**Servo axis with crank, for packaging machines**

**Who and why**
- Packaging machine builders move pushers and sealing jaws with a crank and rod. Their cabinets have no room for more drives.
- We sell through dealers, who stock the motor alone and exchange it on site.

**Performance**
- At the crank: 16.9 N m at standstill, 70 N m peak, 4500 deg/s (750 rpm)
- Motor rated 900 W
- Crank radius 55 mm; carries 30 kg, and holds it without power
- 95 N m in an emergency stop
- 4000 N radial on the output shaft, 18 mm out from its shoulder
- Lost motion at most 6 arcmin

**Fit**
- Machine wall 20 mm thick: bore 70 H7, four M6 bolts on an 85 mm circle, put in from the crank side
- Room behind the wall: 540 long, 115 deep, 160 mm high
- Rod bearing: 10 mm bore, needs 25 mm of free pin
- Motor face based on IEC 60072: FF115 flange, 100 mm square, spigot 95, four 9 mm holes; plain shaft end 19 x 40
- At most 17 kg
- IP65

**Electrical**
- One cable brings 560 V DC, 24 V, network and two stop channels
- Either stop channel removes torque without software
- Status visible from outside; address set without dismantling the drive

**Business**
- 2,000 a year
- Works cost at most EUR 1,600; tooling at most EUR 150,000

**Shop and suppliers**
- In house: milling, turning, cylindrical grinding, broaching, hobbing, sheet metal, winding, board assembly, painting. No tooth grinding.
- Outside: foundries, forges, extruders, stampers, moulders, heat treatment, plating, bearing and electronics distributors

---

**What the crank asks of the motor**

Thirty kilograms on a level 55 mm crank needs 30 × 9.81 × 0.055 = 16.2 N m. A natural-cooled motor with a 52 mm stator bore and a 70 mm stack should give about 4.4 N m at standstill: 2 × 4.4 / (π × 0.052² × 0.07) is 15 kPa of air-gap shear, which is moderate. Driving the crank directly would need a stack of 70 × 16.2 / 4.4 = 258 mm, so I gear it.

At 3:1 the crank gets 4.4 × 3 × 0.96 = 12.7 N m, too little. At 4:1 it gets 16.9 N m, and 750 rpm becomes 3000 at the motor. 5:1 would ask for 3750 rpm and a smaller pinion for torque that nobody needs.

Thirty kilograms swinging at 750 rpm would pull 30 × 0.055 × 78.5² = 10.2 kN. It can only be a slow rating.

**115 mm behind the wall**

The motor with brake and encoder is 243 mm long, so it can't stand straight behind the crank. It lies along the wall, and the gearbox turns the corner. The drive is 41.7 mm high over its window screw. On the side away from the wall it would make the unit about 142 mm deep. On top of the motor it makes it 141.7 mm high, which fits.

**Four to one round a corner**

A worm pair at about 88 % would give 4.4 × 4 × 0.88 = 15.5 N m and miss the load. A bevel pair with a 72 mm wheel has a pinion only 18 mm across. Offsetting the axes by 18 mm makes it a hypoid pair, and the pinion grows to 25.6 mm over its tips at the toe and 31.2 at the heel. It has 8 teeth to the wheel's 32.

The output shaft crosses 3.2 mm in front of the pinion's toe, so no bearing fits there and the pinion overhangs. In the 95 N m stop it carries 24 N m: 24 / 0.013 = 1.8 kN tangentially, and with a lead of 45 mm about 3.3 kN along its axis, in either direction. Two 30204 taper bearings back to back, with a static rating of about 28 kN each, take that, set by a self-locking nut.

We can't grind teeth. Both gears are 16MnCr5, finish-milled with a ball, case-hardened, superfinished and phosphated, then shimmed and run in as a marked pair. Hardening distortion stays in the teeth. The wheel's flanks therefore stand back by 0.015 mm each at toe, heel and tip, to keep contact off the edges.

The wheel is pressed on 0.05 mm tight. That gives about 106 MPa over 12 mm of seat, or 0.12 × 106 × π × 28 × 12 × 14 = 190 N m before the keyway takes its share. The key is a back-up.

**4,000 N in front of the wall**

The output runs in two 32005 taper bearings, face to face, with load centres about 61 mm apart. The radial load acts 57 mm beyond the front centre. It puts 7.7 kN on that bearing, about a quarter of its static rating, and bends the 25 mm shaft with 4000 × 0.057 = 228 N m, or 148 MPa. The shaft is quenched and tempered 42CrMo4, with a ground 0.6 mm fillet at the bearing's shoulder, the largest that the bearing's corner allows.

The crank is nickel-plated C45. A key sets its angle, and two M6 screws and one M8 clamp its slit bore. The shaft end is 54 mm long so that all three lie over it. I estimate that they hold 150 N m. The pin is a bought shoulder screw, sunk 15 mm into the crank so that the bored seat takes its bending and 25 mm stays free.

In the wall, a steel collar forms the 70 mm spigot and carries the shaft seal. The crank's arm starts 32 mm from the mounting face, which leaves 6 mm over M6 cap heads on a 20 mm wall.

**A motor that a dealer can change**

The standard face and plain shaft call for a clamped coupling. An M6 screw at about 16 kN holds roughly 16 × 0.12 × 19 = 36 N m, against 24. The steel bellows between the hubs is rated 30 N m and takes up misalignment. A 32 mm adapter carries the motor's M8 threads. Its plugged hole to the clamp screw is in the underside, because the wall covers one side.

The rotor has two rows of eight magnets, 7.5 degrees apart, which is half a cogging period. A 6205 fixes the shaft at the front, and a 6203 floats under a wave spring at the rear. The spring-applied brake gives 8 N m, or 32 at the crank, twice the hanging load. It leaves with the motor, so 30 kg could drop on whoever changes one. That misses a safe exchange on site. The crank can't be released without a lock of its own, as strong as the brake, that goes in before the clamp screw is opened and holds at any angle, since a dead motor can't turn the crank to meet it. Two things have to be worked out: where the lock grips, and how the clamp screw, which faces its hole only once in a motor turn, gets there when the motor is dead.

**A drive on a hot motor**

The 1200 V, 20 A power module lies on a thermal pad on a machined pad of the housing. Phase, brake, thermistor and encoder leads rise through one lined hole, so no cable runs outside except the customer's. Its socket hangs under the drive's overhang behind the motor. No lead crosses the moving joint.

One stop channel is the gates' only supply and the other feeds the module's enable. Each also holds a switch in the brake's line. Lights and address switches sit under a window closed by one screw. Lid and base have gaskets in grooves; the base gasket is silicone because it lies on the motor.

**What earns a die, and what comes from bar**

The cost and tooling limits decide this. The drive's housing and lid have ribs, bosses and thin walls and would take long to mill, so they are die-cast in A380 with drafted cores. The motor's rear cover is die-cast too. The motor body is one extrusion with its cable channel and screw lobes already in it. Stator and rotor sheets, 280,000 of each a year, justify progressive dies.

The gear housing has two crossing cavities, so it is gravity die cast in A356 round a sand core. The round parts (input housing, gear cover, collar, rear shield) are turned from bar and need no die.

Aluminium also keeps the mass down. In iron, the adapter, input housing, gear housing and gear cover would add about 3 kg, which would pass 17 kg.

**Assembly and service**

1. Wind the stator and shrink the body onto it. Fit rotor, flange, rear shield, brake, encoder and rear cover.
2. Build and test the drive on the bench, then screw it to the motor and plug in the leads.
3. Set the pinion in its housing. Fit the output shaft through the 75 mm cover bore, which passes the 72 mm wheel, and close the cover.
4. Turn the pinion into mesh, check the contact pattern and fill with oil.
5. Join motor and gearbox: four flange screws, then the clamp screw.
6. Fit the crank and store the zero. It comes off again for mounting, since it can't pass the wall's bore; the key restores its angle.

**Check against the brief**

- 16.9 N m at standstill, 70 peak: not shown. 4.4 and 18.3 N m × 4 × 0.96 give 16.9 and 70.3, with nothing to spare on an estimated motor torque and efficiency. Both are to be tested with the drive in place, since it cuts its current back at 85 °C; if they fall short, the stack must grow. At full speed the lasting torque is about 11 N m.
- 750 rpm: needs 3000 rpm of the motor; to be tested on the 560 V bus.
- 900 W: 2.9 N m × 314 rad/s = 911 W; to be tested.
- 55 mm radius, 25 mm free pin: met.
- 30 kg: held by the brake, but missed while a motor is changed, for want of the crank's lock. Lifting it slowly takes 16.2 of the 17.6 N m that 4:1 gives without losses, so the gearbox must reach 92 %: to be tested. Missed at full speed. Above an estimated 230 rpm the swinging mass must fall with the square of the speed. That leaves 30 × (230 / 750)² = 2.8 kg at 750 rpm for the bearings, but only about 1.5 kg for the motor: moved to and fro by a rod, it takes 1.5 × 0.055² × 78.5² / (2 × √2) = 9.9 N m rms of the lasting 11, to be tested. Until a lighter load is entered, the released drive holds the crank to 150 rpm, well under the bearings' 230. There 30 kg moved up and down takes 30 × 0.055² × 15.7² / (2 × √2) = 7.9 N m rms, and its weight 16.2 / √2 = 11.5. Together that is √(7.9² + 11.5²) = 13.9 N m, against about 15.7 on a straight line from 16.9 at standstill to 11 at full speed. For a lighter load the drive works the limit out from the same sum and the bearings' rule. The buyer must say whether 1.5 kg at 750 rpm is enough.
- 95 N m stop: met in coupling and wheel fit; teeth and crank clamp to be tested.
- 4000 N radial: met as an occasional load, since the fillet's notch factor of about 2.5 makes 370 MPa of the 148, against a yield point of 750. Missed for life at full speed: the buyer must say how often the load acts, or the front bearing must grow.
- 6 arcmin: 0.035 mm at 31 mm radius is 3.9 arcmin as cut; to be tested, since hardening will scatter it.
- Room: met, 489 long, 100.2 deep, 141.7 mm high.
- Wall interface: bore and bolts met, with a 69.98 mm spigot and four 6.6 mm holes on 85 mm. Seating isn't shown: the sides of motor and adapter lie level with the mounting face, so tolerance or paint could hold it off the wall. The face must come forward.
- Motor interface: met, 100 mm square, four 9 mm holes on 115 mm, shaft end 19 x 40. The spigot is turned to 95 j6 and stands 3 mm high, like the standard's; with the 0.03 mm of play that the other turned spigots have, it would be 0.02 mm under that fit.
- 17 kg: met, at an estimated 14.6.
- IP65: to be tested.
- One cable, two stop channels, visible status, address under the window: met in the layout; the 560 V circuit is still to be tested.
- Works cost and tooling: not costed. Bar-turned housings, one extrusion and milled teeth serve them. Before release, pieces and dies must be costed, and the hours of tooth milling worked out for 2,000 a year.

Two changes are not yet in the model: it still lacks the crank's lock and a gap between motor and wall.

Three weak spots stay open until the buyer has ruled on them. The encoder reads one motor turn, a quarter of the crank's, so the machine homes at each start. The nuts behind the output flange go in from the side, with little room at one of them. A worn gear means a new pair.

design.py (build123d, millimetres) builds the pieces and their assembly, and ends with product, the parts list, where each made piece names the folder of its shop programs. Part 1 of 3:

FILE: design.py
"""Servo axis: a 100 mm synchronous motor with its drive on its back, a 4:1 hypoid gearbox and a crank."""

import functools
import math
from collections import namedtuple

from build123d import *


UP, DOWN = (Align.CENTER, Align.CENTER, Align.MIN), (Align.CENTER, Align.CENTER, Align.MAX)
PITCH = {2.5: 0.45, 3: 0.5, 4: 0.7, 5: 0.8, 6: 1, 8: 1.25, 10: 1, 12: 1.75}  # metric coarse; M10 is the oil plug's fine thread

# A set of like holes, drilled into "face" at the points "at". A tapped one has its thread's size as d and its
# thread's length as depth. "head" is a counterbore (diameter, depth), "sink" a countersink's diameter.
Holes = namedtuple("Holes", "name face at d depth tapped through head sink", defaults=(False, False, None, None))
# In a turned section, a point on the arc between its two neighbours.
Via = namedtuple("Via", "d z")


def circle_of(diameter, count, first=0):
    turns = [math.radians(first + 360 * k / count) for k in range(count)]
    return [(diameter / 2 * math.cos(a), diameter / 2 * math.sin(a)) for a in turns]


def both_sides(*points):
    return [(x, side * y) for x, y in points for side in (1, -1)]


def from_above(z):
    return Plane.XY.offset(z)


def from_below(z):
    return Plane((0, 0, z), x_dir=(1, 0, 0), z_dir=(0, 0, -1))


# ---------------------------------------------------------------- axes
FRAME = 100  # the motor's square
AXIS_HEIGHT = FRAME / 2
OUTPUT_X = -157  # the output axis, from the motor's flange face
OFFSET = 18  # hypoid offset: the output axis lies this far above the motor's
CRANK_ANGLE = -3
SEAT_PLAY, MILLED_PLAY = 0.03, 0.08  # a turned spigot, and a milled or deep one, are this much under their bores
PRESS, SHRINK = 0.03, 0.08  # a ground shaft is this much over its steel hub, and steel over aluminium that is shrunk on to run hot
EDGE_BREAK = 0.3  # on milled edges that a hand meets

# ---------------------------------------------------------------- motor flange (z = 0 on its mounting face)
FLANGE_PLATE, FLANGE_LENGTH, FLANGE_CORNER = 14, 24, 6
FLANGE_DRAFT, FLANGE_SIDE_DRAFT = 1.5, 5
FLANGE_LOBE, FLANGE_POCKET_R = 29, 14  # half width of the lobes between the screw pockets
SPIGOT_D, SPIGOT_HIGH, BOLT_CIRCLE = 95, 3, 115  # IEC 60072 flange FF115; the spigot is turned to j6
STATOR_D, REAR_BORE = 86, 90
FRONT_BEARING, FRONT_BEARING_Z = (25, 52, 15), 8  # 6205
PLATE_Z = FRONT_BEARING_Z + FRONT_BEARING[2]
PLATE_D, PLATE_BORE, PLATE_THICK = 72, 46, 4
INNER_SPIGOT = 6  # how far flange and rear cover reach into the body
FLANGE_RECESS_Z = 1
FLANGE_CORE = (68, 7.5, 7, 84)  # three cored pockets: circle, width, floor, angle of each
END_SCREWS = both_sides((25.5, 44.5), (-25.5, 44.5))
PLATE_SCREWS = circle_of(61, 3, 90)
EARTH_X = 10
FLANGE_FRONT = [(84, FLANGE_RECESS_Z), (87, -SPIGOT_HIGH), (SPIGOT_D, -SPIGOT_HIGH, 0.5), (SPIGOT_D, 0)]
FLANGE_REAR = [(STATOR_D - SEAT_PLAY, FLANGE_LENGTH), (STATOR_D - SEAT_PLAY, FLANGE_LENGTH + INNER_SPIGOT, 0.5), (79, FLANGE_LENGTH + INNER_SPIGOT)]
FLANGE_BORE = [(26, FLANGE_RECESS_Z), (26, 5.5), (45, 5.5), (45, FRONT_BEARING_Z), (FRONT_BEARING[1], FRONT_BEARING_Z), (FRONT_BEARING[1], PLATE_Z, 0.5),
               (79, PLATE_Z), (79, FLANGE_LENGTH + INNER_SPIGOT)]
CORD, GROOVE_WIDE, GROOVE_DEEP = 1.5, 2, 1.2  # all O-rings but the one in the pinion's hub, and their grooves
FLANGE_GROOVE = (STATOR_D - 2 * GROOVE_DEEP, FLANGE_LENGTH + 2, GROOVE_WIDE)  # root diameter, start, width
FLANGE_HOLES = [
    Holes("mounting holes", from_below(0), circle_of(BOLT_CIRCLE, 4, 45), 9, FLANGE_PLATE, through=True),
    Holes("body screws", from_below(0), END_SCREWS, 4.5, FLANGE_LENGTH, through=True, head=(7.5, 5)),
    Holes("bearing plate screws", from_below(FLANGE_RECESS_Z), [(x, -y) for x, y in PLATE_SCREWS], 4.5, PLATE_Z - FLANGE_RECESS_Z, through=True, head=(8.4, 2.5)),
]
EARTH_SEAT = FRAME / 2 - 0.6  # a spot face, bare of paint
EARTH_HOLE = Holes("earth stud", Plane((0, FRAME / 2, EARTH_X), x_dir=(1, 0, 0), z_dir=(0, 1, 0)), [(0, 0)], 4, 9.6, tapped=True, head=(9.5, FRAME / 2 - EARTH_SEAT))
PLATE_HOLES = Holes("clamping screws", from_above(PLATE_THICK), PLATE_SCREWS, 4, PLATE_THICK, tapped=True, through=True)

# ---------------------------------------------------------------- motor body (z = 0 at its front end)
MOTOR_LENGTH, REAR_COVER_THICK = 243, 5
BODY_LENGTH = MOTOR_LENGTH - REAR_COVER_THICK - FLANGE_LENGTH
BODY_FLAT, BODY_SIDE_R = 32.5, 94  # half width of top and sides; the sides' bulge
BODY_HOLLOW_R, BODY_EDGE_R = 7, 2.5
BODY_BORE, BODY_CHANNEL = 80, (12, 42)  # as extruded, with a cable channel (width, reach) along the top
SHIELD_X, SHIELD_SCREWS, BODY_LOBE_D = 148, both_sides((20.5, 35.5), (-20.5, 35.5)), 9
STACK_X, STACK_LENGTH = 43, 70
LEAD_X, LEAD_HOLE = 127, 18  # where the leads rise into the drive
LEAD_BUSH = (15, 11.5, 21, 1)  # its lining: bore, length, and the flange's diameter and thickness
DRIVE_SCREWS = both_sides((112, 23), (202, 23))  # a key reaches all four past the boards
WINDING_ROOM = (84, 108)  # round the rear end winding: diameter, and depth from the front
BODY_FRONT_BORE = [(STATOR_D, 0, 0.8), (STATOR_D, STACK_X + STACK_LENGTH - FLANGE_LENGTH), (WINDING_ROOM[0], STACK_X + STACK_LENGTH - FLANGE_LENGTH), WINDING_ROOM]
BODY_REAR_BORE = [(REAR_BORE, SHIELD_X - FLANGE_LENGTH), (REAR_BORE, BODY_LENGTH, 0.8)]
BODY_TOP = Plane((0, FRAME / 2, -FLANGE_LENGTH), x_dir=(0, 0, 1), z_dir=(0, 1, 0))
BODY_END_HOLES = [Holes("flange screws", from_below(0), END_SCREWS, 4, 12.5, tapped=True), Holes("cover screws", from_above(BODY_LENGTH), END_SCREWS, 4, 12.5, tapped=True)]
BODY_SHIELD_HOLES = Holes("shield screws", from_above(SHIELD_X - FLANGE_LENGTH), SHIELD_SCREWS, 4, 10.5, tapped=True)
BODY_TOP_HOLES = [
    Holes("lead opening", BODY_TOP, [(LEAD_X, 0)], LEAD_HOLE, 11, through=True),
    Holes("drive screws", BODY_TOP, DRIVE_SCREWS, 4, 7.5, tapped=True),
]
LABEL_X, LABEL_LONG, LABEL_HIGH, EARTH_LABEL_D, EARTH_LABEL_AT, FILM = 196, 76, 50, 12.5, (16, 11.5), 0.15

# ---------------------------------------------------------------- rear cover (z = 0 on the body's end), rear shield (z = 0 on its seat)
REAR_COVER_DRAFT, REAR_COVER_ROOM = 3, (82, 2)  # the room inside: diameter, depth
REAR_COVER_SPIGOT = [(REAR_BORE - SEAT_PLAY, -INNER_SPIGOT, 0.5), (REAR_BORE - SEAT_PLAY, 0)]
REAR_COVER_GROOVE = (REAR_BORE - 2 * GROOVE_DEEP, -4, GROOVE_WIDE)
REAR_COVER_HOLES = Holes("cover screws", from_above(REAR_COVER_THICK), END_SCREWS, 4.5, REAR_COVER_THICK, through=True, sink=9)
REAR_BEARING, REAR_BEARING_Z, WAVE_HIGH = (17, 40, 12), 1, 1.9  # 6203 and its spring
SHIELD_WEB, SHIELD_LENGTH, SHIELD_HUB = 7, 20, 72  # the brake is screwed to the hub's back
SHIELD_FLOOR = REAR_BEARING_Z + REAR_BEARING[2] + WAVE_HIGH
SHIELD_NOTCH = (12, 36.5)  # for the leads of brake and encoder: width, floor
BRAKE_SCREWS, ENCODER_SCREWS = circle_of(64, 3, 270), circle_of(46, 2)
SHIELD_OUT = [(REAR_BORE - MILLED_PLAY, 0, 0.6), (REAR_BORE - MILLED_PLAY, SHIELD_WEB, 0.3), (SHIELD_HUB, SHIELD_WEB), (SHIELD_HUB, SHIELD_LENGTH, 0.3)]
SHIELD_IN = [(REAR_BEARING[1] + 0.01, 0, 0.5), (REAR_BEARING[1] + 0.01, SHIELD_FLOOR), (22, SHIELD_FLOOR), (22, SHIELD_LENGTH)]
SHIELD_HOLES = [
    Holes("body screws", from_above(SHIELD_WEB), SHIELD_SCREWS, 4.5, SHIELD_WEB, through=True),
    Holes("brake screws", from_above(SHIELD_LENGTH), BRAKE_SCREWS, 4, 9.5, tapped=True),
]

# ---------------------------------------------------------------- stator, rotor, brake and encoder
SLOTS, POLES, SHEET = 12, 8, 0.5
SHEETS = round(STACK_LENGTH / SHEET)
STATOR_BORE, TOOTH_WIDE, TOOTH_TIP, YOKE_AT, SLOT_MOUTH = 52, 7, 27.6, 38, 2.4
COIL_IN, COIL_OUT, COIL_THICK, COIL_CLEAR = 28.9, 36.7, (2.7, 4.8), 0.4  # 62 turns of 0.63 wire, with a lane for the needle between two coils
CAP_D, CAP_BORE, CAP_BASE, LINER = 83, 52.6, 3, 0.25  # the liners run on through the caps' base, which gives the winding 3 mm of creepage to the core
CAP_SADDLE, CAP_WALL, CAP_CHEEKS = (TOOTH_WIDE + 2 * COIL_CLEAR, 1.6, 1.5), 1.2, [(6, 5), (9, 7)]  # saddle: width, height, radius; cheeks: half width, height
PEG_CIRCLE, PEGS, PEG_D, PEG_LONG = 80.4, 3, 2, 3
PEG_TRAVEL = 0.4  # each peg stands in a radial slot and may lie this far in or out, so the cap centres itself however it has shrunk
CAP_PEGS = circle_of(PEG_CIRCLE, PEGS, 90)
SADDLE_TOP = CAP_BASE + CAP_SADDLE[1]
ROTOR_FLATS, ROTOR_SEAT, ROTOR_FIT, ROTOR_TAB, ROTOR_HOLES = 44, 28, 0.04, (4, 1.6), (36, 4.5)  # the fit carries the torque, and the tab sets the skew
MAGNET_WIDE, MAGNET_LONG, MAGNET_D, BAND = 17, STACK_LENGTH / 2, 50.4, 0.2
SKEW = 180 / math.lcm(SLOTS, POLES)  # the two rows of magnets stand half a period of the cogging apart, which cancels it
RING_D, RING_THICK = 49, 5
BRAKE_D, BRAKE_LENGTH, BRAKE_BORE, BRAKE_KEY_TOP, BRAKE_HUB, BRAKE_SPACER = 72, 32, 15, 9.8, (32, 15), 7
BRAKE_STACK = (19, 19.2, 23.7, 28.7)  # back of the coil body to: its face, the armature, the disc, the counter plate
ENCODER_D, ENCODER_LENGTH, ENCODER_HUB, ENCODER_BORE, ARM_THICK = 36, 28, 14, 8, 0.8
ENCODER_X = SHIELD_X + SHIELD_LENGTH + BRAKE_LENGTH
BRAKE_HUB_X = SHIELD_X + SHIELD_LENGTH + 1
BRAKE_HUB_END = BRAKE_HUB_X + BRAKE_HUB[1]  # the disc slides on the hub's splines; the two are drawn as one

# ---------------------------------------------------------------- motor shaft (z = 0 at its shoulder, in the flange face)
SHAFT_END = (19, 40)  # IEC 60072 shaft end 19 x 40, plain
BALL_FIT, BEARING_FIT, CUP_FIT = 0.012, 0.02, -0.05  # m5 under ball bearings; m6 for taper rollers, and R7 for their cups in warm aluminium
SHAFT_TAIL_X, SHAFT_LENGTH = ENCODER_X + 1, ENCODER_X + 11
MOTOR_SHAFT = [(SHAFT_END[0], -SHAFT_END[1], 0.8), (SHAFT_END[0], 0), (FRONT_BEARING[0] + BALL_FIT, 0, 0.6), (FRONT_BEARING[0] + BALL_FIT, PLATE_Z),
               (31, PLATE_Z, 0.3), (31, STACK_X - RING_THICK, 0.3), (ROTOR_SEAT, STACK_X - RING_THICK), (ROTOR_SEAT, STACK_X + STACK_LENGTH + 6, 0.8),
               (23, STACK_X + STACK_LENGTH + 6), (23, SHIELD_X + REAR_BEARING_Z, 0.5), (REAR_BEARING[0] + BALL_FIT, SHIELD_X + REAR_BEARING_Z), (REAR_BEARING[0] + BALL_FIT, BRAKE_HUB_X, 0.4),
               (BRAKE_BORE - 0.02, BRAKE_HUB_X), (BRAKE_BORE - 0.02, BRAKE_HUB_END + 3, 0.4), (13, BRAKE_HUB_END + 3), (13, SHAFT_TAIL_X, 0.3),
               (ENCODER_BORE - 0.02, SHAFT_TAIL_X), (ENCODER_BORE - 0.02, SHAFT_LENGTH, 0.5)]
CIRCLIP_GROOVE = (23.9, FRONT_BEARING_Z - 1.3, 1.3)  # DIN 471, 25 x 1.2
BRAKE_CIRCLIP_GROOVE = (14.3, BRAKE_HUB_END, 1.1)  # DIN 471, 15 x 1, which holds the brake's hub against its shoulder
Keyway = namedtuple("Keyway", "wide start end floor")  # on the shaft's +y side; floor is measured from the axis
ROTOR_KEYWAY = Keyway(ROTOR_TAB[0] + 0.1, STACK_X - 2.5, STACK_X + STACK_LENGTH + 9, 12.2)
BRAKE_KEYWAY = Keyway(5, BRAKE_HUB_X + 2, BRAKE_HUB_X + 14, 4.5)  # DIN 6885
MOTOR_SHAFT_HOLES = [Holes("centre thread", from_below(-SHAFT_END[1]), [(0, 0)], 6, 16, tapped=True), Holes("encoder screw", from_above(SHAFT_LENGTH), [(0, 0)], 3, 7.5, tapped=True)]
RING_OUT = [(RING_D, 0, 0.3), (RING_D, RING_THICK, 0.3)]
RING_IN = [(ROTOR_SEAT - SHRINK, 0, 0.6), (ROTOR_SEAT - SHRINK, RING_THICK, 0.6)]

# ---------------------------------------------------------------- drive (x from the flange face; z = 0 on the motor's top, the lid's on the housing's rim)
DRIVE_FRONT, DRIVE_REAR, DRIVE_HALF, DRIVE_HIGH = 94.5, 280, 35, 21.5
DRIVE_FOOT = (0.8, 2.6)  # how far the ends and the sides draw in toward the motor
DRIVE_FLOOR, DRIVE_RIM, DRIVE_GUSSET, INNER_DRAFT = 3.5, 5, 10.5, 2.5
LID_SCREWS = [(101.5, 19.5), (212, 26.8), (275.4, 29.7)]
LID_SEATS = [4.2, 9.9, 2.8]  # height of each pair's seat in the lid
SCREW_SEAL, WINDOW_SCREW_SEAL = (4.2, 8, 1), (2.6, 5, 1)  # under the screws that stand inside a seal
LID_BOSS_D, LID_HEAD_D = 9, 8.6
LID_EAR = (10, 31, 34, 8)  # the swelling beside each middle screw: half length, y at its ends and at its tip, radius
LID_HIGH, LID_WALL, LID_LEAN = 16, 2.5, (1.2, 2.8)  # how far the ends and the sides lean in toward the top
LID_NOSE = (7, 158)  # the top curves down toward the front: its height there, and where the curve begins
BAND_NOSE, BAND_HIGH, BAND_HALF = (9.2, 148), 15.5, (18.5, 22.5)  # the same for the raised band on the nose, which widens and runs out ahead of the window
PANEL_NOSE, PANEL_HIGH, PANEL_FROM, PANEL_END = (6.6, 176), 17, 140, 252  # and for the panel, which rises out of the top beside the window
PANEL_WIDE, PANEL_STEP, PANEL_HALF = 21.5, 177, 19
RIB_FROM, RIB_TO, RIB_WIDE, RIB_PITCH, RIB_HIGH, RIB_SLOPE = 178.5, 226.5, 6.8, 10.6, 1, (2, 0.8)  # the slopes of the ends and of the flanks
LID_EDGE_R = 0.6
ARROW, ARROW_DEEP = [(144.5, 24), (144.5, 30.6), (155.5, 30.6)], 1
NOTCH_AT, NOTCH_R = (270.7, 25), 4.5
WINDOW_X, WINDOW_SIZE, WINDOW_THICK, WINDOW_SEAT = 157.6, (24, 37.4), 3.5, 13.6
WINDOW_OPENING, WINDOW_SEAL, WINDOW_PAD = (14.6, 28.8), (19, 33.2), (27, 41, 10.8)  # pad: size and underside
WINDOW_SEAL_WIDE, WINDOW_SEAL_HIGH, WINDOW_GROOVE = 2, 2, (3, 1.35)  # sponge, so that one screw can shut it
WINDOW_SCREW, WINDOW_BOSS = (152, 4.6), (6.4, 10.2)  # boss: diameter, underside
GATE_BAY = (6, 0.5)  # in the wall of the window's pocket, it clears the vestige of the window's gate: width, depth
LIGHTS, SWITCHES = [(152.6, -8), (152.6, -12)], [(152.6, 11), (152.6, -1.8)]
LIGHT_PIPE, LIGHT_POCKET = 5.4, (5.4, 9, 1.5)  # the pipes' reach under the window, and the coring round their roots
GASKET_WIDE, GASKET_HIGH, GASKET_GROOVE = 1.5, 1.5, (2.2, 1.2)
BASE_GASKET = (101, 235, 28.6)  # front, rear and half width of its middle line
BOARD_FRONT, BOARD_HALF, BOARD_THICK, BOARD_NOTCH = 138, 27.5, 1.6, (197, 219.5, 18.5)  # notch: from, to, floor
POWER_BOARD_REAR, CONTROL_BOARD_REAR, POWER_BOARD_Z, STANDOFF = 255.5, 250, 10.5, 14
CONTROL_BOARD_Z = POWER_BOARD_Z + BOARD_THICK + STANDOFF
STANDOFFS, BOARD_BOSS_D = both_sides((142, 23.5), (246, 23.5)), 6.5
MODULE_X, MODULE_SIZE, MODULE_ROWS, PAD_THICK, PAD_Z = 174, (23, 36, 3.5), 29, 0.5, 5.5
MODULE_SCREWS = both_sides((MODULE_X, 15))
MODULE_POWER_PINS = [-15, -9, -3, 3, 9, 12, 15]  # y of P, U, V, W and the three emitters, along the front row
MODULE_SIGNAL_PINS = [-17.5, -15.7, -11.7, -9.9, -5.9, -4.1] + [round(1.75 * k, 2) for k in range(11)]  # three high-side supplies, then the logic
PHASE_PLUG, PLUG_PITCH, BUS_PADS = (149, -5), 7.62, [(193.3, 23), (226, 17.5)]  # the middle of the row of pins; where plus and minus are soldered in
ENCODER_PLUG, BRAKE_PLUG, SIGNAL_PLUG, RIBBON_Y = (141.3, -12), (141.3, 13), (246.7, 10), -13
SOCKET_X, SOCKET_OPENING, SOCKET_FLANGE, SOCKET_SHROUD = 263, (14, 24), (26, 46, 3), (20, 28, 22)
SOCKET_SCREWS = both_sides((SOCKET_X - 8, 18.5), (SOCKET_X + 8, 18.5))
SOCKET_STUB, SOCKET_POWER_PINS = 5, [(-3.5, y) for y in (-7, 0, 7)]  # earth, plus and minus of the bus
SOCKET_RIB, SOCKET_GASKET = (6.5, 9.5), (1, 0.8)  # a rib takes each pair of screws: width, height; the gasket: free and squeezed
LUG_TURN, LUG_LENGTH, LUG_THICK, LUG_BARREL = 70, 11, 0.8, 3.2
# The earth runs from the lug through the housing and its four screws into the motor, over bare spot faces and toothed washers
BOND_WASHER, LUG_WASHER, BARE_DEEP = (4.3, 8, 0.5), (3.2, 6, 0.4), 0.3
DRIVE_TOP_HOLES = [
    Holes("lid screws", from_above(DRIVE_HIGH), both_sides(*LID_SCREWS), 4, 13, tapped=True),
    Holes("board bosses", from_above(POWER_BOARD_Z), STANDOFFS, 3, 6, tapped=True),
    Holes("module screws", from_above(PAD_Z), MODULE_SCREWS, 3, PAD_Z, tapped=True, through=True),
    Holes("motor screws", from_above(DRIVE_FLOOR), DRIVE_SCREWS, 4.5, DRIVE_FLOOR, through=True, head=(8.5, BARE_DEEP)),
    Holes("earth screw", from_above(SOCKET_RIB[1]), [(SOCKET_X, -SOCKET_SCREWS[0][1])], 3, 5.8, tapped=True, head=(8.5, BARE_DEEP)),
]
SOCKET_HOLES = Holes("socket screws", from_below(0), SOCKET_SCREWS, 3, 6, tapped=True)
LID_HOLES = [Holes("lid screws", from_below(0), both_sides(at), 4.5, seat, through=True) for at, seat in zip(LID_SCREWS, LID_SEATS)]
WINDOW_HOLE = Holes("window screw", from_above(WINDOW_SEAT), [WINDOW_SCREW], 2.5, WINDOW_SEAT - WINDOW_BOSS[1], tapped=True, through=True)

# ---------------------------------------------------------------- adapter (z = 0 on the motor's face), input housing (z = 0 at its seam)
ADAPTER_THICK, ADAPTER_CORNER, INPUT_X = 32, 5, -95
INPUT_LENGTH = -ADAPTER_THICK - INPUT_X
INPUT_BORE, NOSE_D, NOSE_LENGTH = 72, 54, 21
CLAMP_X, CLAMP_RADIUS, PLUG_D = -19, 14.5, 8  # the coupling's clamp screw, and its access hole in the underside, clear of the machine's wall
ADAPTER_SCREWS, NOSE_SCREWS = circle_of(81, 6, 30), circle_of(62, 6, 30)
ADAPTER_SPIGOT = [(INPUT_BORE - MILLED_PLAY, -ADAPTER_THICK - 3, 0.5), (INPUT_BORE - MILLED_PLAY, -ADAPTER_THICK)]
ADAPTER_IN = [(62, -ADAPTER_THICK - 3), (62, -4), (SPIGOT_D + 0.02, -4), (SPIGOT_D + 0.02, 0, 0.5)]  # the motor's seat is bored to H7
ADAPTER_HOLES = [
    Holes("motor screws", from_above(0), circle_of(BOLT_CIRCLE, 4, 45), 8, 19, tapped=True),
    Holes("input housing screws", from_above(-4), ADAPTER_SCREWS, 5.5, ADAPTER_THICK - 4, through=True, head=(9.5, 15.5)),
]
ACCESS_HOLE = Holes("access to the clamp screw", Plane((0, -FRAME / 2, CLAMP_X), x_dir=(1, 0, 0), z_dir=(0, -1, 0)), [(-CLAMP_RADIUS, 0)], PLUG_D, 25.5, through=True, head=(12, 1))
Taper = namedtuple("Taper", "bore od wide inner outer corner roller count angle lean apex middle")
PINION_BEARING = Taper(20, 47, 15.25, 14, 12, 1, 6.3, 14, 13.134, 11.067, -77.809, 87.262)  # 30204
OUTPUT_BEARING = Taper(25, 47, 15, 15, 11.5, 0.6, 5.2, 19, 15.996, 13.995, -65.17, 74.429)  # 32005
SHIM, PINION_SHOULDER, BEARING_GAP = 0.5, 37.5, 5  # along the pinion, from the output axis; each shim is picked to size at assembly
PINION_FRONT_BACK = PINION_SHOULDER + SHIM + PINION_BEARING.wide  # where the outer rings bear
PINION_NUT, LOCKNUT = PINION_FRONT_BACK + BEARING_GAP + PINION_BEARING.wide, (32, 7.7)  # FU04, a self-locking KM 4
INPUT_STOP = OUTPUT_X + PINION_FRONT_BACK - INPUT_X
INPUT_WALL = 31
NOSE_PLAY = 0.06  # the cup inside swells the nose by half of it
INPUT_OUT = [(NOSE_D - NOSE_PLAY, -NOSE_LENGTH, 0.8), (NOSE_D - NOSE_PLAY, 0), (78, 0, 0.3), Via(83.5, 14), (85, 26), (85, 47), Via(88.8, 53), (95, 56), (95, INPUT_LENGTH, 0.3)]
CUP_SEAT, OUTPUT_CUP_SEAT = PINION_BEARING.od + CUP_FIT, OUTPUT_BEARING.od + CUP_FIT  # the output's shims give 0.06 to 0.08 of preload cold, which the warm housing takes up
INPUT_IN = [(CUP_SEAT, -NOSE_LENGTH, 0.5), (CUP_SEAT, INPUT_STOP), (41, INPUT_STOP), (41, INPUT_STOP + BEARING_GAP), (CUP_SEAT, INPUT_STOP + BEARING_GAP),
            (CUP_SEAT, INPUT_WALL, 0.8), (INPUT_BORE, INPUT_WALL), (INPUT_BORE, INPUT_LENGTH, 0.5)]
INPUT_GROOVE = (NOSE_D - 2 * GROOVE_DEEP, -6, GROOVE_WIDE)
INPUT_HOLES = [
    Holes("nose screws", from_above(INPUT_WALL), NOSE_SCREWS, 5.5, INPUT_WALL, through=True, head=(9.3, 9.5)),
    Holes("adapter screws", from_above(INPUT_LENGTH), ADAPTER_SCREWS, 5, 9, tapped=True),
]

# ---------------------------------------------------------------- gear housing (origin on the output axis, abreast of the pinion)
BARREL = [(46.5, 48), (46.5, 36), (46.4, 23), (45.3, 10), (43.5, -1), (40.9, -12), (37.9, -23), (36.5, -32), (36.3, -40), (36.3, -48)]  # radius, y
NECK = [(40.8, 68), (39, INPUT_X - OUTPUT_X), (36.8, 54), (35, 46), (33.8, 37), (32.3, 27), (28.5, 15), (21, 2), (14, -6)]  # radius, x
NECK_BLEND, BARREL_BAND = 5, (73.8, -30)
COVER_Y, MOUNT_Y, MOUNT_THICK, MOUNT_SQUARE, MOUNT_CORNER, MOUNT_CIRCLE = 37.5, -50, 7, 76, 4, 85
COVER_SEAT, COVER_SEAT_Y, COVER_SPOT, COVER_STOCK = 75, 19, 95, 2
BARREL_ROOM = [(21, MOUNT_Y), (21, -32), (29.5, -30), (32.5, -22), (35.5, -12), (38.5, -1), (38.5, 18.5), (35.5, 22), (35.5, COVER_Y)]  # as cored, 1.5 clear of the floor of the nose's seat
NECK_ROOM = [(25, INPUT_X - OUTPUT_X), (25, 40), (21.5, 37), (21.5, 20), (17, 12)]  # as cored
OIL_Y, OIL_BOSS = 10, (18, 48)  # on the far side: diameter, and its face from the axis
COVER_SCREWS, COLLAR_SCREWS = circle_of(83, 10), circle_of(58, 6)
COVER_FACE = Plane((0, COVER_Y, 0), x_dir=(1, 0, 0), z_dir=(0, 1, 0))
MOUNT_FACE = Plane((0, MOUNT_Y, 0), x_dir=(1, 0, 0), z_dir=(0, -1, 0))
NECK_FACE = Plane((INPUT_X - OUTPUT_X, 0, -OFFSET), x_dir=(0, 1, 0), z_dir=(1, 0, 0))
OIL_FACE = Plane((-OIL_BOSS[1], OIL_Y, 0), x_dir=(0, 1, 0), z_dir=(-1, 0, 0))
HOUSING_COVER_HOLES = Holes("cover screws", COVER_FACE, COVER_SCREWS, 5, 10.7, tapped=True)
# Four M6 come through the machine's wall and the flange; their nuts slide in from the side, onto its faced back
HOUSING_MOUNT_HOLES = [Holes("mounting holes", MOUNT_FACE, circle_of(MOUNT_CIRCLE, 4, 45), 6.6, MOUNT_THICK, through=True),
                       Holes("collar screws", MOUNT_FACE, COLLAR_SCREWS, 5, 9.5, tapped=True)]
HOUSING_NOSE_HOLES = Holes("nose screws", NECK_FACE, NOSE_SCREWS, 5, 10, tapped=True)
OIL_HOLE = Holes("oil plug", OIL_FACE, [(0, 0)], 10, 10, tapped=True, through=True)

# ---------------------------------------------------------------- gear cover (z = 0 at its seam); collar, shaft and wheel (z toward the crank, 0 abreast of the pinion)
COVER_RIM, COVER_CROWN = 6.7, 10.5
WHEEL_SEAT, WHEEL_FRONT, WHEEL_BACK = 28, -14, -27.5
WHEEL_FIT = 0.05  # the wheel is pressed on warm; its fit carries the reversing torque, and the key backs it up
COVER_FLOOR = -WHEEL_BACK + OUTPUT_BEARING.wide + SHIM - COVER_Y
COVER_OUT = [(COVER_SEAT - SEAT_PLAY, -8, 0.6), (COVER_SEAT - SEAT_PLAY, 0), (93, 0, 0.3), (93, COVER_RIM, 0.6), (71, COVER_RIM), Via(64, 8.6), (54, 9.7), Via(27, 10.3), (0, COVER_CROWN)]
COVER_IN = [(OUTPUT_CUP_SEAT, -8, 0.5), (OUTPUT_CUP_SEAT, COVER_FLOOR), (39, COVER_FLOOR), (39, COVER_FLOOR + 1), (0, COVER_FLOOR + 1)]
COVER_GROOVE = (COVER_SEAT - 2 * GROOVE_DEEP, -5, GROOVE_WIDE)
COVER_HOLES = Holes("cover screws", from_above(COVER_RIM), COVER_SCREWS, 5.5, COVER_RIM, through=True)
COLLAR_D, COLLAR_END, PILOT_Z, OUTPUT_SEAL = 70, 68, 44, (25, 40, 7)  # centring spigot 70 g6
COLLAR_OUT = [(OUTPUT_CUP_SEAT - SEAT_PLAY, PILOT_Z, 0.5), (OUTPUT_CUP_SEAT - SEAT_PLAY, -MOUNT_Y), (COLLAR_D - 0.02, -MOUNT_Y, 0.3), (COLLAR_D - 0.02, COLLAR_END, 0.8)]
COLLAR_IN = [(37.5, PILOT_Z), (37.5, COLLAR_END - 7.4), (OUTPUT_SEAL[1], COLLAR_END - 7.4), (OUTPUT_SEAL[1], COLLAR_END, 0.5)]
COLLAR_GROOVE = (OUTPUT_CUP_SEAT - 2 * GROOVE_DEEP, PILOT_Z + 2, GROOVE_WIDE)
COLLAR_HOLES = Holes("collar screws", from_above(COLLAR_END), COLLAR_SCREWS, 5.5, COLLAR_END + MOUNT_Y, through=True, head=(9.3, 6))
OUTPUT_END, OUTPUT_SHOULDER, RATED_AT = (22, 54), 70, 18  # the shaft end reaches under all of the crank's screws; the radial load is rated that far from its shoulder
OUTPUT_INNER = PILOT_Z - SHIM - OUTPUT_BEARING.wide
OUTPUT_SHAFT = [(OUTPUT_BEARING.bore + BEARING_FIT, WHEEL_BACK - OUTPUT_BEARING.wide, 0.8), (OUTPUT_BEARING.bore + BEARING_FIT, WHEEL_BACK + 0.5), (WHEEL_SEAT + WHEEL_FIT, WHEEL_BACK + 0.5, 0.5),
                (WHEEL_SEAT + WHEEL_FIT, WHEEL_FRONT), (31, WHEEL_FRONT, 0.2), (31, OUTPUT_INNER, 0.3), (OUTPUT_BEARING.bore + BEARING_FIT, OUTPUT_INNER), (OUTPUT_BEARING.bore + BEARING_FIT, OUTPUT_SHOULDER, 0.5),
                (OUTPUT_END[0], OUTPUT_SHOULDER), (OUTPUT_END[0], OUTPUT_SHOULDER + OUTPUT_END[1], 0.8)]
OUTPUT_FILLET = OUTPUT_BEARING.corner  # at the shoulder of the crank's bearing, as large as its cone allows
WHEEL_KEYWAY = Keyway(6, WHEEL_BACK + 1.5, WHEEL_BACK + 15.5, 10.5)
CRANK_KEYWAY = Keyway(6, OUTPUT_SHOULDER + 4, OUTPUT_SHOULDER + 49, 7.5)  # DIN 6885; it sets the crank's angle
OUTPUT_HOLE = Holes("centre thread", from_above(OUTPUT_SHOULDER + OUTPUT_END[1]), [(0, 0)], 8, 19, tapped=True)

# ---------------------------------------------------------------- hypoid pair (the pinion's z runs from the output axis toward the motor)
PINION_TEETH, WHEEL_TEETH = 8, 32
RATIO = WHEEL_TEETH / PINION_TEETH
# The pinion's teeth are a left-hand taper spiral of even lead. The wheel is its true mate on both flanks, eased toward toe, heel and tip
# No machine here grinds teeth: they are finish-milled, hardened, superfinished and phosphated, then shimmed and run in as a marked pair
PINION_TOE, PINION_HEEL, PINION_TOE_D, PINION_CONE, LEAD = 18, 34, 25.6, 10, 45
TOOTH_DEEP, GROOVE_ROOT, ROOT_R, DRIVE_FLANK, COAST_FLANK = 2.75, 1.6, 1.2, 10, 40  # in the section through the axis
WHEEL_D, WHEEL_TOOTH_BORE, WORKING_DEPTH, ROOT_CLEAR, BACKLASH, CROWNING = 72, 52, 2.3, 0.45, 0.035, 0.015
HUB_CORD, HUB_GROOVE = 2, (18.6, 84, 2.7)  # the O-ring between thread and tail that keeps the oil out of the keyway
PINION_TAIL, PINION_TAIL_Z, PINION_END = 16, HUB_GROOVE[1] + HUB_GROOVE[2], 101.5
PINION_RELIEF = (18.4, PINION_NUT - 2.5, 2)
PINION_KEYWAY = Keyway(5, PINION_END - 14, PINION_END - 2, 5)
PINION_HOLE = Holes("hub screw", from_above(PINION_END), [(0, 0)], 6, 13.5, tapped=True)

# ---------------------------------------------------------------- coupling (z = 0 at each piece's front end)
INPUT_SEAL, BELLOWS_BORE, BELLOWS_D, BELLOWS_WALL, CUFF, FOLDS, BELLOWS_FREE = (30, 47, 7), 34, 44, 0.2, 4, 4, 14  # the wall's two plies are drawn as one
CUFF_BEAD = 0.5  # room for the weld between cuff and shoulder
END_WASHER = (6.4, 18, 3)  # it goes in through the clamp hub's bore
HUB_Z, HUB_LENGTH, HUB_LAND, HUB_MOUTH, PINION_KEY_TOP = 83, 19, 12, 21.8, 10.3  # the mouth lies outside the keyway's corners
HUB_BOSS = (28, 5)  # its end wall: a screw in this jacks the coupling off the pinion whole, to free the seal and the locknut
HUB_END = HUB_LENGTH + HUB_BOSS[1]
JACKING_HOLE = Holes("jacking thread", from_above(HUB_END), [(0, 0)], 12, HUB_BOSS[1], tapped=True, through=True)
PINION_HUB_OUT = [(INPUT_SEAL[0], 0, 1.2), (INPUT_SEAL[0], HUB_LAND), (39, HUB_LAND, 0.3), (39, HUB_LENGTH - CUFF, 0.3), (BELLOWS_BORE - 0.06, HUB_LENGTH - CUFF), (BELLOWS_BORE - 0.06, HUB_LENGTH, 0.4),
                  (HUB_BOSS[0], HUB_LENGTH), (HUB_BOSS[0], HUB_END, 0.4)]
PINION_HUB_IN = [(HUB_MOUTH, 0, 0.6), (HUB_MOUTH, PINION_TAIL_Z - HUB_Z), (PINION_TAIL, PINION_TAIL_Z - HUB_Z, 0.3), (PINION_TAIL, HUB_LENGTH), (10, HUB_LENGTH), (10, HUB_END)]
BELLOWS_Z = HUB_Z + HUB_LENGTH - CUFF
CLAMP_HUB_X = OUTPUT_X + BELLOWS_Z + CUFF + BELLOWS_FREE
CLAMP_HUB_D, CLAMP_HUB_LENGTH, SLIT, CROSS_SLIT_Z, CLAMP_SEAT = 46, 29, 1.5, 13.5, 6
SLIT_SAW = 50
SLIT_END = (8, CROSS_SLIT_Z + 1 + SLIT_SAW / 2)  # where the saw's middle stops
CLAMP_HUB_OUT = [(BELLOWS_BORE - 0.06, 0, 0.4), (BELLOWS_BORE - 0.06, CUFF), (CLAMP_HUB_D, CUFF, 0.4), (CLAMP_HUB_D, CLAMP_HUB_LENGTH, 0.4)]
CLAMP_HUB_IN = [(SHAFT_END[0] + 0.02, 0), (SHAFT_END[0] + 0.02, CLAMP_HUB_LENGTH, 0.6)]
CLAMP_FACE = Plane((-CLAMP_HUB_D / 2, CLAMP_RADIUS, CLAMP_X - CLAMP_HUB_X), x_dir=(0, 1, 0), z_dir=(-1, 0, 0))
CLAMP_HOLES = [Holes("clamp screw, head side", CLAMP_FACE, [(0, 0)], 6.6, CLAMP_HUB_D / 2, through=True, head=(10.5, CLAMP_HUB_D / 2 - CLAMP_SEAT)),
               Holes("clamp screw, thread", CLAMP_FACE.offset(-CLAMP_HUB_D / 2), [(0, 0)], 6, 20, tapped=True, through=True)]
BALANCE_CIRCLE, HEAVY_SIDE, BALANCE_SPREAD = 33, -75, 40  # two holes, one either side of the heavy side, balance the slits and the screw's pocket
BALANCE_HOLES = Holes("balancing holes", from_above(CLAMP_HUB_LENGTH), [circle_of(BALANCE_CIRCLE, 1, HEAVY_SIDE + side * BALANCE_SPREAD)[0] for side in (-1, 1)], 8, 19.7)

# ---------------------------------------------------------------- crank (z = 0 on the shaft's shoulder)
CRANK_D, CRANK_WIDE, CRANK_HUB_D, CRANK_HUB, CRANK_LENGTH, THROW = 131, 58, 68, 12, 59, 55
CRANK_BORE, CRANK_SLIT, CRANK_HINGE, CRANK_KEY_TOP = OUTPUT_END[0] + 0.02, 2, 8.5, 13.8  # the slit runs on past the bore, so that the screws can close it
CRANK_SCREW_X, CRANK_SCREW_SEAT, INNER_SCREW_SEAT = -17.5, 58, 52  # across the axis; the seats' height
CRANK_SCREWS = [(CRANK_SCREW_X, 39), (CRANK_SCREW_X, 52)]
INNER_SCREW = (CRANK_SCREW_X, 21)  # an M8 from the pin's end closes the bore's inner half; the three together hold 150 N m on an oiled shaft
CRANK_WASHER, CRANK_RECESS = (26, 4), 27  # sunk in the outer face, it draws the crank against the shoulder
PIN = (10, 40, 8, 13, 16, 7)  # ISO 7379: shoulder and its length, thread and its length, head and its height
PIN_SUNK = 15  # the shoulder sits this deep in a bored seat, which takes its bending
CRANK_BREAK_FROM = 23  # beside the hub, the edge break begins this far from the axis, where the cutter clears it
CRANK_TOP = Plane((0, CRANK_D / 2, 0), x_dir=(1, 0, 0), z_dir=(0, 1, 0))
CRANK_BOTTOM = Plane((0, -CRANK_D / 2, 0), x_dir=(1, 0, 0), z_dir=(0, -1, 0))
CRANK_PIN_HOLE = Holes("crank pin", from_above(CRANK_LENGTH), [(0, -THROW)], PIN[2], PIN_SUNK + PIN[3] + 2.5, tapped=True, head=(PIN[0], PIN_SUNK))
CRANK_INDEX_HOLE = Holes("index hole", from_below(CRANK_HUB), [(0, -42)], 5, 8)
CRANK_CLAMP_HOLES = [Holes("clamp screws, head side", CRANK_TOP, [(x, -z) for x, z in CRANK_SCREWS], 6.6, CRANK_D / 2, through=True, head=(11, CRANK_D / 2 - CRANK_SCREW_SEAT)),
                     Holes("clamp screws, thread", CRANK_TOP.offset(-CRANK_D / 2), [(x, -z) for x, z in CRANK_SCREWS], 6, 14, tapped=True)]
CRANK_INNER_HOLES = [Holes("inner screw, head side", CRANK_BOTTOM, [INNER_SCREW], 9, CRANK_D / 2, through=True, head=(14, CRANK_D / 2 - INNER_SCREW_SEAT)),
                     Holes("inner screw, thread", CRANK_BOTTOM.offset(-CRANK_D / 2), [INNER_SCREW], 8, 20, tapped=True)]
CRANK_MARK_HOLE = Holes("setting mark", CRANK_TOP, [(19, -47)], 3, 7)


# ================================================================ features that many pieces share
def contour(corners):
    """Corners (diameter, z) or (diameter, z, chamfer) of a closed turned section, as points (diameter, z)."""
    points = []
    for k, (d, z, *size) in enumerate(corners):
        for near in (corners[k - 1], corners[(k + 1) % len(corners)]) if size else ():
            share = size[0] / math.hypot((near[0] - d) / 2, near[1] - z)
            points.append((d + share * (near[0] - d), z + share * (near[1] - z)))
        points += [] if size else [corners[k]]
    return points


def closed(outside, inside=None):
    """The section between an outside and a bore, both listed along z; without a bore the piece is solid."""
    return outside + (inside or [(0, outside[0][1]), (0, outside[-1][1])])[::-1]


def section(outside, inside=None):
    corners = contour(closed(outside, inside))
    points = [(d / 2, z) for d, z in corners + corners[:1]]
    with BuildSketch(Plane.XZ) as sketch:
        with BuildLine():
            for k, corner in enumerate(corners):
                if isinstance(corner, Via):
                    ThreePointArc(points[k - 1:k + 2])
                elif points[k] != points[k + 1] and not isinstance(corners[(k + 1) % len(corners)], Via):
                    Line(points[k:k + 2])
        make_face()
    return sketch.sketch


def groove_section(root, start, wide, deep=2):
    return section([(root + 2 * deep, start), (root + 2 * deep, start + wide)], [(root, start), (root, start + wide)])


def rounded(corners):
    """A polygon of corners (x, y, radius)."""
    with BuildSketch() as sketch:
        Polygon(*[c[:2] for c in corners], align=None)
        for x, y, radius in corners:
            if radius:
                fillet(sketch.vertices().sort_by_distance((x, y, 0))[0], radius)
    return sketch.sketch


def oblong(x0, x1, half, radius, z=0):
    return Pos(0, 0, z) * rounded([(x0, -half, radius), (x1, -half, radius), (x1, half, radius), (x0, half, radius)])


def centred(x, size, radius, z=0, more=0):
    return oblong(x - size[0] / 2 - more, x + size[0] / 2 + more, size[1] / 2 + more, radius + more, z)


def lean(degrees, length):
    return length * math.tan(math.radians(degrees))


def drilled_depth(holes):
    return holes.depth + (2.5 * PITCH[holes.d] if holes.tapped and not holes.through else 0)


def drill(*sets):
    """Cuts sets of holes into the part that is being built."""
    for holes in sets:
        core, deep = holes.d - PITCH[holes.d] if holes.tapped else holes.d, drilled_depth(holes)
        wall = [(0, -deep - (0 if holes.through else 0.3 * core)), (core, -deep), (core, -holes.depth), (holes.d, -holes.depth)]
        if holes.head:
            wall += [(holes.d, -holes.head[1]), (holes.head[0], -holes.head[1]), (holes.head[0], 0)]
        else:
            wall += [(holes.d, (holes.d - holes.sink) / 2), (holes.sink, 0)] if holes.sink else [(holes.d, 0)]
        with BuildPart() as cutter:
            revolve(section(wall), Axis.Z)
        with Locations(*seats(holes, 0)):
            add(cutter.part, mode=Mode.SUBTRACT)


def seats(holes, deep=None):
    """Where the screws of a set of holes bear."""
    deep = (holes.head[1] if holes.head else 0) if deep is None else deep
    return [Location(holes.face) * Pos(x, y, -deep) for x, y in holes.at]


def keyway_plane(keyway):
    return Plane((0, keyway.floor, (keyway.start + keyway.end) / 2), x_dir=(0, 0, 1), z_dir=(0, 1, 0))


def keyway_sketch(keyway):
    with BuildSketch(keyway_plane(keyway)) as sketch:
        SlotOverall(keyway.end - keyway.start, keyway.wide)
    return sketch.sketch


def make_ring(bore, outside, thick):
    with BuildPart() as ring:
        Cylinder(outside / 2, thick, align=UP)
        Hole(bore / 2)
    return ring.part


# ================================================================ motor
def body_outline(inset=0, flat=BODY_FLAT, hollow=BODY_HOLLOW_R, edge=BODY_EDGE_R, z=0):
    """The motor's section: flat above and below, bulging sides, a hollow along each corner."""
    top, flat, side = FRAME / 2 - inset, flat - inset, BODY_SIDE_R - inset
    with BuildSketch() as outline:
        for way in (1, -1):
            with Locations((way * (FRAME / 2 - BODY_SIDE_R), 0)):
                Circle(side, mode=Mode.ADD if way > 0 else Mode.INTERSECT)
        Rectangle(2 * FRAME, 2 * top, mode=Mode.INTERSECT)
        with GridLocations(2 * flat + FRAME, 2 * flat + FRAME, 2, 2):
            RectangleRounded(FRAME, FRAME, hollow + inset, mode=Mode.SUBTRACT)
        if edge:
            fillet([v for v in outline.vertices() if abs(v.Y) > top - 0.01 or abs(abs(v.Y) - flat) < 0.01 and abs(v.X) > flat + hollow + inset + 0.01], edge)
    return Pos(0, 0, z) * outline.sketch

def flange_outside(start=0, stock=0):
    """Plate and lobes as they leave the die."""
    def plate(z):
        return oblong(-FRAME / 2 + lean(FLANGE_SIDE_DRAFT, z), FRAME / 2 - lean(FLANGE_SIDE_DRAFT, z), FRAME / 2 - lean(FLANGE_DRAFT, z), FLANGE_CORNER, z)

    with BuildPart() as outside:
        loft([plate(start), plate(FLANGE_PLATE)])
        loft([body_outline(lean(FLANGE_DRAFT, z), FLANGE_LOBE + 0.6, FLANGE_POCKET_R, 0, z) for z in (start, FLANGE_LENGTH + stock)])
    return outside.part


def flange_pockets(top):
    circle, wide, floor, angle = FLANGE_CORE

    def pocket(z):
        with BuildSketch(Plane.XY.offset(z)) as sketch:
            with BuildLine(mode=Mode.PRIVATE) as middle:
                CenterArc((0, 0), circle / 2, 270 - angle / 2, angle)
            SlotArc(middle.wire(), wide - 2 * lean(3, PLATE_Z - z))
        return sketch.sketch

    with BuildPart() as core:
        loft([pocket(floor), pocket(top)])
        fillet(core.edges().group_by(Axis.Z)[0], 2)
    return [Rot(0, 0, 120 * k) * core.part for k in range(3)]


def make_motor_flange():
    with BuildPart() as flange:
        add(flange_outside())
        revolve(section(FLANGE_FRONT[2:]), Axis.Z)
        revolve(section(FLANGE_REAR[:2]), Axis.Z)
        revolve(section(FLANGE_FRONT[1::-1] + FLANGE_BORE), Axis.Z, mode=Mode.SUBTRACT)
        revolve(groove_section(*FLANGE_GROOVE), Axis.Z, mode=Mode.SUBTRACT)
        add(flange_pockets(PLATE_Z + 1), mode=Mode.SUBTRACT)
        drill(*FLANGE_HOLES, EARTH_HOLE)
    return flange.part


def make_bearing_plate():
    with BuildPart() as plate:
        Cylinder(PLATE_D / 2, PLATE_THICK, align=UP)
        Hole(PLATE_BORE / 2)
        drill(PLATE_HOLES)
    return plate.part


def body_room():
    """The extrusion's hollow: round, with a cable channel and four lobes for the shield's screws."""
    with BuildSketch() as room:
        Circle(BODY_BORE / 2)
        RectangleRounded(BODY_CHANNEL[0], BODY_CHANNEL[1], 1.5, align=(Align.CENTER, Align.MIN))
        with Locations(*SHIELD_SCREWS):
            Circle(BODY_LOBE_D / 2, mode=Mode.SUBTRACT)
    return room.sketch


def make_motor_body():
    with BuildPart() as body:
        extrude(body_outline() - body_room(), BODY_LENGTH)
        chamfer([edge for end in body.faces().filter_by(Axis.Z) for edge in end.outer_wire().edges()], EDGE_BREAK)
        revolve(section([(FRAME, -1), (FRAME, 0)] + BODY_FRONT_BORE), Axis.Z, mode=Mode.SUBTRACT)
        revolve(section(BODY_REAR_BORE + [(FRAME, BODY_LENGTH), (FRAME, BODY_LENGTH + 1)]), Axis.Z, mode=Mode.SUBTRACT)
        drill(*BODY_END_HOLES, BODY_SHIELD_HOLES, *BODY_TOP_HOLES)
    return body.part


def rear_cover_plate(start=0):
    with BuildPart() as plate:
        loft([body_outline(lean(REAR_COVER_DRAFT, z), z=z) for z in (start, REAR_COVER_THICK)])
        fillet(plate.faces().sort_by(Axis.Z)[-1].edges(), 0.5)
    return plate.part


def rear_cover_room(start):
    diameter, deep = REAR_COVER_ROOM
    with BuildPart() as room:
        with Locations((0, 0, deep)):
            Cone(diameter / 2 - 0.5 + lean(4, deep - start), diameter / 2 - 0.5, deep - start, align=DOWN)
        fillet(room.edges().group_by(Axis.Z)[-1], 1.5)
    return room.part


def make_rear_cover():
    with BuildPart() as cover:
        add(rear_cover_plate())
        revolve(section(REAR_COVER_SPIGOT), Axis.Z)
        add(rear_cover_room(-INNER_SPIGOT), mode=Mode.SUBTRACT)
        revolve(groove_section(*REAR_COVER_GROOVE), Axis.Z, mode=Mode.SUBTRACT)
        drill(REAR_COVER_HOLES)
    return cover.part


def shield_notch():
    with BuildSketch() as notch:
        with Locations((0, SHIELD_NOTCH[1] + 10)):
            RectangleRounded(SHIELD_NOTCH[0], 20, SHIELD_NOTCH[0] / 2 - 0.5)
    return notch.sketch


def make_rear_shield():
    with BuildPart() as shield:
        revolve(section(SHIELD_OUT, SHIELD_IN), Axis.Z)
        extrude(shield_notch(), SHIELD_WEB, mode=Mode.SUBTRACT)
        drill(*SHIELD_HOLES)
    return shield.part


def make_motor_shaft():
    with BuildPart() as shaft:
        revolve(section(MOTOR_SHAFT), Axis.Z)
        for groove in (CIRCLIP_GROOVE, BRAKE_CIRCLIP_GROOVE):
            revolve(groove_section(*groove), Axis.Z, mode=Mode.SUBTRACT)
        for keyway in (ROTOR_KEYWAY, BRAKE_KEYWAY):
            extrude(keyway_sketch(keyway), 6, mode=Mode.SUBTRACT)
        drill(*MOTOR_SHAFT_HOLES)
    return shaft.part


def make_balancing_ring():
    with BuildPart() as ring:
        revolve(section(RING_OUT, RING_IN), Axis.Z)
    return ring.part


def slot_corners():
    """One slot, between the tooth on +x and the next, from inside the bore and round."""
    half = math.radians(180 / SLOTS)

    def mirrored(x, y):
        return x * math.cos(2 * half) + y * math.sin(2 * half), x * math.sin(2 * half) - y * math.cos(2 * half)

    def mouth(x):
        return x, x * math.tan(half) - SLOT_MOUTH / 2 / math.cos(half)

    side = [mouth(STATOR_BORE / 2 - 3), mouth(TOOTH_TIP - 1.1), (TOOTH_TIP, TOOTH_WIDE / 2), (YOKE_AT, TOOTH_WIDE / 2)]
    return side + [(YOKE_AT, lean(180 / SLOTS, YOKE_AT))] + [mirrored(*p) for p in side[::-1]]


def make_stator_lamination():
    with BuildPart() as lamination:
        with BuildSketch():
            Circle((STATOR_D + SHRINK) / 2)
            Circle(STATOR_BORE / 2, mode=Mode.SUBTRACT)
            with PolarLocations(0, SLOTS):
                Polygon(*slot_corners(), align=None, mode=Mode.SUBTRACT)
            with PolarLocations(PEG_CIRCLE / 2, PEGS, 90):
                SlotCenterToCenter(2 * PEG_TRAVEL, PEG_D, mode=Mode.SUBTRACT)
        extrude(amount=SHEET)
    return lamination.part


def make_slot_liner():
    """Insulating paper along a slot's walls, open toward its mouth."""
    with BuildPart() as liner:
        with BuildSketch() as slot:
            Polygon(*slot_corners(), align=None)
            add(offset(slot.sketch, -LINER, kind=Kind.INTERSECTION, mode=Mode.PRIVATE), mode=Mode.SUBTRACT)
            Circle(TOOTH_TIP - 0.3, mode=Mode.SUBTRACT)
        extrude(amount=STACK_LENGTH + 2 * CAP_BASE)
    return liner.part


def make_tooth_cap():
    """The insulating ring on each end of the stack: slotted like it and pegged to it, with a saddle and two cheeks for each coil."""
    wide, high, radius = CAP_SADDLE
    draft = lean(1, CAP_BASE)
    with BuildPart() as tooth:
        with BuildSketch(Plane.YZ.offset(COIL_IN - 0.3)):
            RectangleRounded(wide, 2 * high, radius)
            Rectangle(2 * wide, wide, align=(Align.CENTER, Align.MAX), mode=Mode.SUBTRACT)
        extrude(amount=COIL_OUT - COIL_IN + 0.6)
        for x, (half, top) in zip((COIL_IN - 0.1 - CAP_WALL, COIL_OUT + 0.1), CAP_CHEEKS):
            loft([oblong(x + lean(1, z), x + CAP_WALL - lean(1, z), half - lean(3, z), 0, z) for z in (0, top)])
    with BuildPart() as cap:
        revolve(section([(CAP_D - 2 * draft, 0), (CAP_D, CAP_BASE)], [(CAP_BORE + 2 * draft, 0), (CAP_BORE, CAP_BASE)]), Axis.Z)
        with BuildSketch(Plane.XY.offset(CAP_BASE)):
            with PolarLocations(0, SLOTS):
                Polygon(*slot_corners(), align=None)
        extrude(amount=CAP_BASE, dir=(0, 0, -1), taper=-1, mode=Mode.SUBTRACT)
        with Locations((0, 0, CAP_BASE)), PolarLocations(0, SLOTS):
            add(tooth.part)
        with BuildSketch():  # each tooth is cored from below
            with PolarLocations((COIL_IN + COIL_OUT) / 2, SLOTS):
                RectangleRounded(COIL_OUT - COIL_IN, TOOTH_WIDE - 2 * CAP_WALL, 1)
        extrude(amount=CAP_BASE, taper=1, mode=Mode.SUBTRACT)
        with Locations(*CAP_PEGS):
            Cone(PEG_D / 2 - 0.15, PEG_D / 2 - 0.02, PEG_LONG, align=DOWN)
    return cap.part


def make_coil():
    wide, _, radius = CAP_SADDLE

    def turn(x, thick):
        with BuildSketch(Plane.YZ.offset(x)) as sketch:
            with Locations((0, STACK_LENGTH / 2)):
                RectangleRounded(wide + 2 * thick, STACK_LENGTH + 2 * (SADDLE_TOP + thick), radius + thick)
        return sketch.sketch

    with BuildPart() as coil:
        loft([turn(COIL_IN, COIL_THICK[0]), turn(COIL_OUT, COIL_THICK[1])])
        extrude(turn(COIL_IN, 0), COIL_OUT - COIL_IN, mode=Mode.SUBTRACT)
    return coil.part


def make_rotor_lamination():
    """Its tab lies half the skew off a pole, so the stack's second half is the same sheet turned over."""
    with BuildPart() as lamination:
        with BuildSketch():
            RegularPolygon(ROTOR_FLATS / 2, POLES, major_radius=False, rotation=180 / POLES)
            Circle((ROTOR_SEAT - ROTOR_FIT) / 2, mode=Mode.SUBTRACT)
            with PolarLocations(ROTOR_SEAT / 2, 1, 90 - SKEW / 2):
                Rectangle(2 * ROTOR_TAB[1], ROTOR_TAB[0])
            with Locations(*circle_of(ROTOR_HOLES[0], POLES)):
                Circle(ROTOR_HOLES[1] / 2, mode=Mode.SUBTRACT)
        extrude(amount=SHEET)
    return lamination.part


def make_magnet():
    with BuildPart() as magnet:
        with BuildSketch():
            Circle(MAGNET_D / 2)
            with Locations((ROTOR_FLATS / 2, 0)):
                Rectangle(10, MAGNET_WIDE, align=(Align.MIN, Align.CENTER), mode=Mode.INTERSECT)
        extrude(amount=MAGNET_LONG)
    return magnet.part


def make_thermistor():
    with BuildPart() as thermistor:
        Box(4, 3, 2, align=UP)
    return thermistor.part


def make_brake_body():
    """Coil body, three hollow spacers and the counter plate; its back carries the encoder."""
    with BuildPart() as body:
        Cylinder(BRAKE_D / 2, BRAKE_STACK[0], align=UP)
        with Locations((0, 0, BRAKE_LENGTH)):
            Cylinder(BRAKE_D / 2, BRAKE_LENGTH - BRAKE_STACK[3], align=DOWN)
        with Locations(*[(x, -y) for x, y in BRAKE_SCREWS]):
            Cylinder(BRAKE_SPACER / 2, BRAKE_LENGTH, align=UP)
        Hole(BRAKE_HUB[0] / 2 + 0.5)
        drill(Holes("mounting", from_below(0), BRAKE_SCREWS, 4.5, BRAKE_LENGTH, through=True), Holes("encoder screws", from_below(0), ENCODER_SCREWS, 3, 6.5, tapped=True))
    return body.part


def make_brake_armature():
    with BuildPart() as armature:
        with Locations((0, 0, BRAKE_STACK[1])):
            Cylinder(BRAKE_D / 2 - 0.5, BRAKE_STACK[2] - BRAKE_STACK[1], align=UP)
        Hole(BRAKE_HUB[0] / 2 + 0.5)
        with PolarLocations(BRAKE_D / 2 - 2.5, 3, 90):
            Box(10.2, BRAKE_SPACER + 0.1, 2 * BRAKE_LENGTH, mode=Mode.SUBTRACT)
    return armature.part


def make_brake_disc():
    end = ENCODER_X - BRAKE_HUB_X
    with BuildPart() as disc:
        with Locations((0, 0, BRAKE_STACK[2])):
            Cylinder(BRAKE_D / 2 - 8, BRAKE_STACK[3] - BRAKE_STACK[2], align=UP)
        with Locations((0, 0, end)):
            Cylinder(BRAKE_HUB[0] / 2, BRAKE_HUB[1], align=DOWN)
            Cone(BRAKE_BORE / 2, BRAKE_BORE / 2 + 0.3, 1.5, align=DOWN, mode=Mode.SUBTRACT)
        Hole(BRAKE_BORE / 2)
        Box(BRAKE_KEYWAY.wide, BRAKE_KEY_TOP, 2 * BRAKE_LENGTH, align=(Align.CENTER, Align.MAX, Align.CENTER), mode=Mode.SUBTRACT)
    return disc.part
